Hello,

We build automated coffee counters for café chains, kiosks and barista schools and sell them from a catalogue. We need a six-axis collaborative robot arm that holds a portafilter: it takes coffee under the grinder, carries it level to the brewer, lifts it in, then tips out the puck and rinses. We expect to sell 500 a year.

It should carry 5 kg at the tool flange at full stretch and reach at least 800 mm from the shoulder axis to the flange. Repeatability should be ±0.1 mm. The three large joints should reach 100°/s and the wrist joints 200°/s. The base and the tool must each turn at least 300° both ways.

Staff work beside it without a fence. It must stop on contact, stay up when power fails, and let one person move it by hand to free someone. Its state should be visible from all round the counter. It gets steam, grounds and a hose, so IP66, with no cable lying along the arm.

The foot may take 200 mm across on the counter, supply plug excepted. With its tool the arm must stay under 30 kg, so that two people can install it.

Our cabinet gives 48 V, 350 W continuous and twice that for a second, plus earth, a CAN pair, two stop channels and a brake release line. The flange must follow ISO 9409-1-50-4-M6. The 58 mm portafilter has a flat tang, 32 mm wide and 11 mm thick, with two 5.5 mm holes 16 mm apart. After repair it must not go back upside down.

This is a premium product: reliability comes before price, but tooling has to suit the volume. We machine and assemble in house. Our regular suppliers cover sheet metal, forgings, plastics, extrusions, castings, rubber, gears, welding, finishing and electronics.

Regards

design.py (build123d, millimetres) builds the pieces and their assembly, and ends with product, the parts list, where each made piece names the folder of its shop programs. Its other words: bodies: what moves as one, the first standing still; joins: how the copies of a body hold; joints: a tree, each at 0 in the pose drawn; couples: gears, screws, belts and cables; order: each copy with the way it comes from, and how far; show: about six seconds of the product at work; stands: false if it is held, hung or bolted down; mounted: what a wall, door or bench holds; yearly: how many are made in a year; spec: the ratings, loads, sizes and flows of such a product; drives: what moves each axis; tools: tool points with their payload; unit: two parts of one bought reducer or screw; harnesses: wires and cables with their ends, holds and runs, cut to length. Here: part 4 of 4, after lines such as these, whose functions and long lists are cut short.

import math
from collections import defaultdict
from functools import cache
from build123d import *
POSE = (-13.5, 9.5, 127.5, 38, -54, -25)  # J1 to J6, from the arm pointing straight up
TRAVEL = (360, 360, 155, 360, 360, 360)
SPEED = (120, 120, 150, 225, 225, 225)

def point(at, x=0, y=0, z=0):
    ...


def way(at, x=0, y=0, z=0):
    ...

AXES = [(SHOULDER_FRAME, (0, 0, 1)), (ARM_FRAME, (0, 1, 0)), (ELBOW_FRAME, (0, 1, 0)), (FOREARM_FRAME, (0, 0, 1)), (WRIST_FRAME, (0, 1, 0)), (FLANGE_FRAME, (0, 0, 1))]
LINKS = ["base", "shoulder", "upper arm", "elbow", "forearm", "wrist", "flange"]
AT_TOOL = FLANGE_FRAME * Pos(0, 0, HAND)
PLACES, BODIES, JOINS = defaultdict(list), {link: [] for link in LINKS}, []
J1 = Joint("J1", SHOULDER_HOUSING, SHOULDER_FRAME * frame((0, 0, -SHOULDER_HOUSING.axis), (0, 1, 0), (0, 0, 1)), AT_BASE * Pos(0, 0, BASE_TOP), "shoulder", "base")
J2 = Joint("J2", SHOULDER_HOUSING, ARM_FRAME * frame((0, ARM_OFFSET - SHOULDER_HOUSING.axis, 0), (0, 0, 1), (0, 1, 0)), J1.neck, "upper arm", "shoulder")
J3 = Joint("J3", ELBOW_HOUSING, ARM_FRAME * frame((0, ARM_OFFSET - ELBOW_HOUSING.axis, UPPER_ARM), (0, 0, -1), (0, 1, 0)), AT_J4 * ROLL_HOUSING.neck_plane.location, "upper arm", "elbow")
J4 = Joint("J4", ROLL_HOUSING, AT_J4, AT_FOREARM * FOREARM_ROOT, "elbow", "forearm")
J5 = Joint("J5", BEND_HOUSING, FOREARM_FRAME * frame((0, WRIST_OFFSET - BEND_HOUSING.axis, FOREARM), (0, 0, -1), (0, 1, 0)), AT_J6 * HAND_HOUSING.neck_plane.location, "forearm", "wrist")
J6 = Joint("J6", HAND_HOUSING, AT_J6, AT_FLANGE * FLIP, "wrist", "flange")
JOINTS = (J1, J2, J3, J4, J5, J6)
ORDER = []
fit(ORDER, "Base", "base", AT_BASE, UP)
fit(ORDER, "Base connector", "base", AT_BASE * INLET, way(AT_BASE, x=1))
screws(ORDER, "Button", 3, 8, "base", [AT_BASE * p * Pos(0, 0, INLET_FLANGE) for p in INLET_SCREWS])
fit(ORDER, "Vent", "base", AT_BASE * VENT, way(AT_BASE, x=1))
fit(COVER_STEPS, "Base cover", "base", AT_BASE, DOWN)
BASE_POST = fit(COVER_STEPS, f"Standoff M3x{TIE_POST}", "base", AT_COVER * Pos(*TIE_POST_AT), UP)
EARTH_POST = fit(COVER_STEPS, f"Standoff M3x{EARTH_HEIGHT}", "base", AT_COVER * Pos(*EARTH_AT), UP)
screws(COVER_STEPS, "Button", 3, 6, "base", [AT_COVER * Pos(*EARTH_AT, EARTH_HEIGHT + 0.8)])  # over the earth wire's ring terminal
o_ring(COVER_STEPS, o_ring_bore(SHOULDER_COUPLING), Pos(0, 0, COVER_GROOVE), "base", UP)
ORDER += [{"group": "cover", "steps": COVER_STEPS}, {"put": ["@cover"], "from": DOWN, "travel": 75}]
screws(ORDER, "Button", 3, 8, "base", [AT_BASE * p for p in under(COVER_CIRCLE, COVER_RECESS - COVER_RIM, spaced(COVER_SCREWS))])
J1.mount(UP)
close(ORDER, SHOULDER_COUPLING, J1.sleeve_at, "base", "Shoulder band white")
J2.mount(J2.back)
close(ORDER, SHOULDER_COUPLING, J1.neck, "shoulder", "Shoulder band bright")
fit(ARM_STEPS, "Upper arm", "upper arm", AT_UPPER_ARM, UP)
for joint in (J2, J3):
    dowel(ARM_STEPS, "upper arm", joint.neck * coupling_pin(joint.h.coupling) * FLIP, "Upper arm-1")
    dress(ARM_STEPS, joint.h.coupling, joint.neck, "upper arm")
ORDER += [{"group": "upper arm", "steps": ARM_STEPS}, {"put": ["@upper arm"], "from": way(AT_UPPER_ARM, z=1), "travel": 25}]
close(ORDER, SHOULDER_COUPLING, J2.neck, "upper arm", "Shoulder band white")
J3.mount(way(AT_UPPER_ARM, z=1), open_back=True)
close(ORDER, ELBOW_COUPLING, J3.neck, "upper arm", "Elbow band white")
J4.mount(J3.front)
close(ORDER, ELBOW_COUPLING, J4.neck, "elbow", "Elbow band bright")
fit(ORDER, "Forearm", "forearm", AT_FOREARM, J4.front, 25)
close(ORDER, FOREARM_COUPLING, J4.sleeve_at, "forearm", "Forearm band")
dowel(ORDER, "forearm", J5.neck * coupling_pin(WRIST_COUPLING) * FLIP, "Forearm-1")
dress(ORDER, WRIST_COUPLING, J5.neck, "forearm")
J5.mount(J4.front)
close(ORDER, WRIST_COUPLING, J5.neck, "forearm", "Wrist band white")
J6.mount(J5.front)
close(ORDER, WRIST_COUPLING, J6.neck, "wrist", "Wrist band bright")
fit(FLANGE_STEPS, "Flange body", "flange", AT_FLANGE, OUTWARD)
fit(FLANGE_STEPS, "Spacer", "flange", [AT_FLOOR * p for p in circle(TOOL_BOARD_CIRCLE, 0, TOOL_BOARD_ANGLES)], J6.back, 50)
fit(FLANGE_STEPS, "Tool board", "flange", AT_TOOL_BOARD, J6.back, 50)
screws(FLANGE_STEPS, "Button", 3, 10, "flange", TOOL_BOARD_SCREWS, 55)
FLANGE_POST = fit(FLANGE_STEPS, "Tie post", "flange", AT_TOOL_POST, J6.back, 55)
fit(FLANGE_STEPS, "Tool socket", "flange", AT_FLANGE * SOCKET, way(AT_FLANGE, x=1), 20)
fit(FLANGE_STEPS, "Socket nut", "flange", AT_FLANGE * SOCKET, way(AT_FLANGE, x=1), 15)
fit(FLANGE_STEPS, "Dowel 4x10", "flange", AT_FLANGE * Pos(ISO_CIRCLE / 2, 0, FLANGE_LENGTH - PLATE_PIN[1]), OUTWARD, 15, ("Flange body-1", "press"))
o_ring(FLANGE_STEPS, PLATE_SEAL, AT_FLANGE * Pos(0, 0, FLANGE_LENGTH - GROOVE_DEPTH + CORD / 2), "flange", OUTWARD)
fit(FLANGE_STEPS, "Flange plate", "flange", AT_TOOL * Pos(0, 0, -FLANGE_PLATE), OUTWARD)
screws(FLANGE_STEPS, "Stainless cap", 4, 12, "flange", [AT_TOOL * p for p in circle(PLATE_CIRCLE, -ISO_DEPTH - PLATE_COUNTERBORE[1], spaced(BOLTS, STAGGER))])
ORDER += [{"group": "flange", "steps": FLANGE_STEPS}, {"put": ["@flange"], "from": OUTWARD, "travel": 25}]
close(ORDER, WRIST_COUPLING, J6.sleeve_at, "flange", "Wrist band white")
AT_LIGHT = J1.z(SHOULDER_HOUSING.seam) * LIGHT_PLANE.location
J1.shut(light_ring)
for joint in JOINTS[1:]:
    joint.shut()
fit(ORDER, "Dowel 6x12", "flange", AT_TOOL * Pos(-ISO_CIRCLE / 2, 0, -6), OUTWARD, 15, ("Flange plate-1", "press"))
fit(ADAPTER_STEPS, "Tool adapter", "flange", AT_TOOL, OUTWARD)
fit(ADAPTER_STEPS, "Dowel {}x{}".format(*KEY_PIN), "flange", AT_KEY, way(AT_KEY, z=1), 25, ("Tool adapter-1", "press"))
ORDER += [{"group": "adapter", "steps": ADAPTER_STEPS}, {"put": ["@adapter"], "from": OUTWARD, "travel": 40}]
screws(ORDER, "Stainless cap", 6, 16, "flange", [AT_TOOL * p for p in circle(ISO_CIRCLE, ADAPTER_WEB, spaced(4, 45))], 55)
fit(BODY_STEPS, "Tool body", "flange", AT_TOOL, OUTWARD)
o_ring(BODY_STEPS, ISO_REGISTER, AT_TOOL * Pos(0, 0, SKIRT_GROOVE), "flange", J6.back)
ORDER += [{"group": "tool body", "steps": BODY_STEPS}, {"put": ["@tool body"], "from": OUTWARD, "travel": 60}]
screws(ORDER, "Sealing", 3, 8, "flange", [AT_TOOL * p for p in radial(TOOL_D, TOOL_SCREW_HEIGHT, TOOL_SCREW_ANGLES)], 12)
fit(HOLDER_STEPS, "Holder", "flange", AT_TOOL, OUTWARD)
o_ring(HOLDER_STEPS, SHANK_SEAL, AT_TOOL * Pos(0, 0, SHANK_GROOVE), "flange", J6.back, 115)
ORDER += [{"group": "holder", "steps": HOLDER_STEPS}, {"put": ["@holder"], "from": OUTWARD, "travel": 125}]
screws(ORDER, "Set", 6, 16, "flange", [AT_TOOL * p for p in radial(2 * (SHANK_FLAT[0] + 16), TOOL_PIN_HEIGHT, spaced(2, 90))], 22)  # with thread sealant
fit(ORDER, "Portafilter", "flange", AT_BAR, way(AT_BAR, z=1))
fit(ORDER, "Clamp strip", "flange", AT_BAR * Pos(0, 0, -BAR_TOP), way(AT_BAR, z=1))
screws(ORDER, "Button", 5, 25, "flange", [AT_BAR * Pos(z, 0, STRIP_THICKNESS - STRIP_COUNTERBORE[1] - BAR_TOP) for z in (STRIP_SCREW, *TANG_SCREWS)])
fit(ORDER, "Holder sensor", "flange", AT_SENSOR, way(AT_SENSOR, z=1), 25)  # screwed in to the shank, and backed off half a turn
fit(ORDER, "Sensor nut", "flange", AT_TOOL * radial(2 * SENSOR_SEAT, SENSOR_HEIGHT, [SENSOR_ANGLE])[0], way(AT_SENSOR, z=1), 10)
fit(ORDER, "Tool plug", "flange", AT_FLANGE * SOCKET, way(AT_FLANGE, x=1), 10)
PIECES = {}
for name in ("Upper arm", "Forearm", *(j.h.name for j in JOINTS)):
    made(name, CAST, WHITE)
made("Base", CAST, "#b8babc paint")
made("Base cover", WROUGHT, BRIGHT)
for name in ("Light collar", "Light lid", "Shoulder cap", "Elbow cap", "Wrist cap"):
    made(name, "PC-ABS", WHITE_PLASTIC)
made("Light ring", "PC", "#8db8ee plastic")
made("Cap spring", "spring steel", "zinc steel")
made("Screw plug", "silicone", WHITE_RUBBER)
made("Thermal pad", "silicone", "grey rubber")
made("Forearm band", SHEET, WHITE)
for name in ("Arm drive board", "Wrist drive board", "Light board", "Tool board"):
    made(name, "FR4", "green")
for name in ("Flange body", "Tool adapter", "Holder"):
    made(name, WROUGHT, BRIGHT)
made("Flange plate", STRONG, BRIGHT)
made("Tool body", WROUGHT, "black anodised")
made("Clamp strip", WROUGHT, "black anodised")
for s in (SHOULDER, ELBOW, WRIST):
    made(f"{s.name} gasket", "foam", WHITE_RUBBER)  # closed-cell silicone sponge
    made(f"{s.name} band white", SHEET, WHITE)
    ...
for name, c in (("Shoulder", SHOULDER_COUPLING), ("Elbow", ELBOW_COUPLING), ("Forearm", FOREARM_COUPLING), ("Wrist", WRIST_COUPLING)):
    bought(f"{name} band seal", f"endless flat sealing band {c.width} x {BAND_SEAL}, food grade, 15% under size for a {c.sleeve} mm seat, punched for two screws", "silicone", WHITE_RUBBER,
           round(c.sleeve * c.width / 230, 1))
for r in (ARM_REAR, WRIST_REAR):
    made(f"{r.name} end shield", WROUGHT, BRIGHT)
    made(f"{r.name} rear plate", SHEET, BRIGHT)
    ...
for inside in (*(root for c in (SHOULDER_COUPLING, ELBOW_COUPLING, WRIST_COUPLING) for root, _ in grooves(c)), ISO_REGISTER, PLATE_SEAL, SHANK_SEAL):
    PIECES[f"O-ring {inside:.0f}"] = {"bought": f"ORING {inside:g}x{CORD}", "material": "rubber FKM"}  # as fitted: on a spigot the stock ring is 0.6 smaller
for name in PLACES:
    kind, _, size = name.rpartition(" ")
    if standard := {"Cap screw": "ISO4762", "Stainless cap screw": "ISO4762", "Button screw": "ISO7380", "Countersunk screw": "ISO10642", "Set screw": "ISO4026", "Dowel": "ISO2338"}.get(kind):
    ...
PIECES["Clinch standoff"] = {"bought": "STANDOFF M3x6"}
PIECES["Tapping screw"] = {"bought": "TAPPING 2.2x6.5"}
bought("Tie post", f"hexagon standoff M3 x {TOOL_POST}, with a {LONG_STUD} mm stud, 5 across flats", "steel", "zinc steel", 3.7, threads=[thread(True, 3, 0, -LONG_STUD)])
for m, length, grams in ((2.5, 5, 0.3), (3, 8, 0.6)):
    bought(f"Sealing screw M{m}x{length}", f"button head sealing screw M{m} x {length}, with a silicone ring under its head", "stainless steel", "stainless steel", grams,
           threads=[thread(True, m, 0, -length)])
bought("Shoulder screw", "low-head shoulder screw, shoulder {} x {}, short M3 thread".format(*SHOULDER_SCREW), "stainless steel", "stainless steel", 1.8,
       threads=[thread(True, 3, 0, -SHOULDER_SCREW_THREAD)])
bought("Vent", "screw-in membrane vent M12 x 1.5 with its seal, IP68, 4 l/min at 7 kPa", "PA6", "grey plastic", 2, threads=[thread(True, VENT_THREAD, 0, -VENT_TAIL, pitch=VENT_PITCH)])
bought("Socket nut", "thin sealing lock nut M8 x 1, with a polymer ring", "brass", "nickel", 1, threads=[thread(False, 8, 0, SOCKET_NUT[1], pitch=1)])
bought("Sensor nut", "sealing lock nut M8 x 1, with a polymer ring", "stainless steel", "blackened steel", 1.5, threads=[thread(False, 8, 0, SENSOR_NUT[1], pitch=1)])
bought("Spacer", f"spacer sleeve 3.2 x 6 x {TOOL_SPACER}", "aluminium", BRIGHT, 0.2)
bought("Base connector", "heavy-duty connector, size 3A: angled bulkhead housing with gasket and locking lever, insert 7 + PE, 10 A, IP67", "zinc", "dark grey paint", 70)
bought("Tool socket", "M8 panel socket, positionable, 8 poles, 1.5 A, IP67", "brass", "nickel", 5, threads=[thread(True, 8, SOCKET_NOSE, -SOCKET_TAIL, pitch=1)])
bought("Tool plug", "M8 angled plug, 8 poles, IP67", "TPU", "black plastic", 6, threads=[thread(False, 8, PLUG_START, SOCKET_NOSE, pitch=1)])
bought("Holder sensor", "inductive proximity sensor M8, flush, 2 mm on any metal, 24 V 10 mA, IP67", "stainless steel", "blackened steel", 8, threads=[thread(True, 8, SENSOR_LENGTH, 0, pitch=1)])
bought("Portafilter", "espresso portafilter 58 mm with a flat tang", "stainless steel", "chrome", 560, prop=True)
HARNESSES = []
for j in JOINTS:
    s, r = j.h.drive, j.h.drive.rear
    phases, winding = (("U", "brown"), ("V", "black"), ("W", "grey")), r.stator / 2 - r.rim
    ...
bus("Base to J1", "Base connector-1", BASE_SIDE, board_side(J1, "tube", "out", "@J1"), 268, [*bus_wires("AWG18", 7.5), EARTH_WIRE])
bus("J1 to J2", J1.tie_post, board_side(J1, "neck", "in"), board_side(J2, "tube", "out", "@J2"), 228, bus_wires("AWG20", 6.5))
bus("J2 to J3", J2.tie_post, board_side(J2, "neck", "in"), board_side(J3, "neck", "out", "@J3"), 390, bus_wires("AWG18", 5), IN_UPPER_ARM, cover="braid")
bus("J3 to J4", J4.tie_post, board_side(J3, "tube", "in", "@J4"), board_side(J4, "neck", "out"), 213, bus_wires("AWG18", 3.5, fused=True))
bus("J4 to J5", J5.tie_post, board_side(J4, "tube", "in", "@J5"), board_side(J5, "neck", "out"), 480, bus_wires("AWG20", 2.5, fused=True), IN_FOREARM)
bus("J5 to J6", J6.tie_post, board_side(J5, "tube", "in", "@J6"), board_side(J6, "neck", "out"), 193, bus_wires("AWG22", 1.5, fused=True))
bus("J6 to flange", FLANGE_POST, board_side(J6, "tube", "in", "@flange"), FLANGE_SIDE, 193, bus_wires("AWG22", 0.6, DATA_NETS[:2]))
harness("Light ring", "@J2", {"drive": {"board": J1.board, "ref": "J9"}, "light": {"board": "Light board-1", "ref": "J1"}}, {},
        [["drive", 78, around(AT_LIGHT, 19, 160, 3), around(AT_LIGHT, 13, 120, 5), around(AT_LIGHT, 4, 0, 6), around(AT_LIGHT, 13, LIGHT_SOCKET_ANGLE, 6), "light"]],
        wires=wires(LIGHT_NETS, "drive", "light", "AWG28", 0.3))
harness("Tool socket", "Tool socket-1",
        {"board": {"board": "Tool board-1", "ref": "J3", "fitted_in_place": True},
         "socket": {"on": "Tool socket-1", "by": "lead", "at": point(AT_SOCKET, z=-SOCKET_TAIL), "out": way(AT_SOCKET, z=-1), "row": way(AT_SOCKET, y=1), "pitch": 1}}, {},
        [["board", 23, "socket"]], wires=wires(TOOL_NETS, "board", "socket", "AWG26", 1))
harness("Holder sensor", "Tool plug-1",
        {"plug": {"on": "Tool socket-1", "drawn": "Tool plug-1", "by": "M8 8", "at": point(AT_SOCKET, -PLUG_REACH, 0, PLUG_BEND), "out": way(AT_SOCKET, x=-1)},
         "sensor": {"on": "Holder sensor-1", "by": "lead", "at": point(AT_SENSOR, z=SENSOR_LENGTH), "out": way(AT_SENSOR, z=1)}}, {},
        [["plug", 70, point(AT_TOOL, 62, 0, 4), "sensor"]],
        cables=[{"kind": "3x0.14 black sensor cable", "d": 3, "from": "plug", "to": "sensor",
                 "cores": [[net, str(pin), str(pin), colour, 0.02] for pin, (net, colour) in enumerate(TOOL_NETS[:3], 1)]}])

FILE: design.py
product = {
    "name": "Six-axis collaborative barista arm, 5 kg",
    "yearly": 500,
    "pieces": PIECES,
    "bodies": BODIES,
    "joins": JOINS,
    "joints": [
        *[{"name": j.name, "type": "hinge", "on": LINKS[k], "moves": LINKS[k + 1], "at": point(j.at), "axis": way(at, *axis), "range": [-TRAVEL[k] - POSE[k], TRAVEL[k] - POSE[k]]}
          for k, (j, (at, axis)) in enumerate(zip(JOINTS, AXES))],
        *[{"name": j.spin, "type": "hinge", "on": j.case, "moves": j.spin, "at": point(j.at, z=j.h.drive.wall), "axis": way(at, *axis)} for j, (at, axis) in zip(JOINTS, AXES)],
    ],
    # J1 and J2 carry their motors round with them, so their rotors turn with the joint; the others turn against it.
    "couples": [{"follows": j.spin, "drive": j.name, "ratio": j.h.drive.ratio * (1 if j.out == link else -1), "between": [j.cam, j.cup], "unit": True} for j, link in zip(JOINTS, LINKS)],
    # With the tool, the portafilter and 5 kg more on the level arm, J2 holds 125 N m of its 139, J3 55 of 60 and J5 11 of 33; the rest, up to the peak, speeds it up.
    # The brakes hold 216, 100 and 50 N m at the joints: over 1.7 times the load, and under each gear's peak.
    "drives": [{"joint": j.name, "by": [j.stator, j.rotor], "rated": j.h.drive.rated, "peak": j.h.drive.peak, "speed": speed, "brake": True} for j, speed in zip(JOINTS, SPEED)],
    "tools": [{"on": "Flange plate-1", "at": point(AT_TOOL), "payload_kg": 5}],
    "harnesses": HARNESSES,
    "order": ORDER,
    "show": [
        {"light": True, "seconds": 0.4},
        {"move": {"J1": 11, "J2": -12, "J3": 13, "J4": 12, "J5": -6, "J6": -6}, "seconds": 0.9},
        {"move": {"J1": -60, "J2": 5, "J3": -20, "J4": -43, "J5": 22, "J6": 29}, "seconds": 1.2},
        {"move": {"J1": -60, "J2": -2, "J3": -34, "J4": -60, "J5": 42, "J6": 47}, "seconds": 0.8},
        {"move": {"J1": 60, "J2": 11, "J3": -19, "J4": -34, "J5": 15, "J6": 22}, "seconds": 1.5},
        {"move": {"J6": 202}, "seconds": 1},
        {"move": {"J6": -160}, "seconds": 1.8},
        {"move": {"J1": 0, "J2": 0, "J3": 0, "J4": 0, "J5": 0, "J6": 0}, "seconds": 1.3},
    ],
    "stands": False,
    "mounted": ["Base-1"],
    "spec": {"grams": 22500 + 1500, "volts": 48, "watts": 350, "ip": 66, "mates": [["Flange plate-1", "PCD 50"]]},  # the arm, and an estimate for tool and portafilter
}
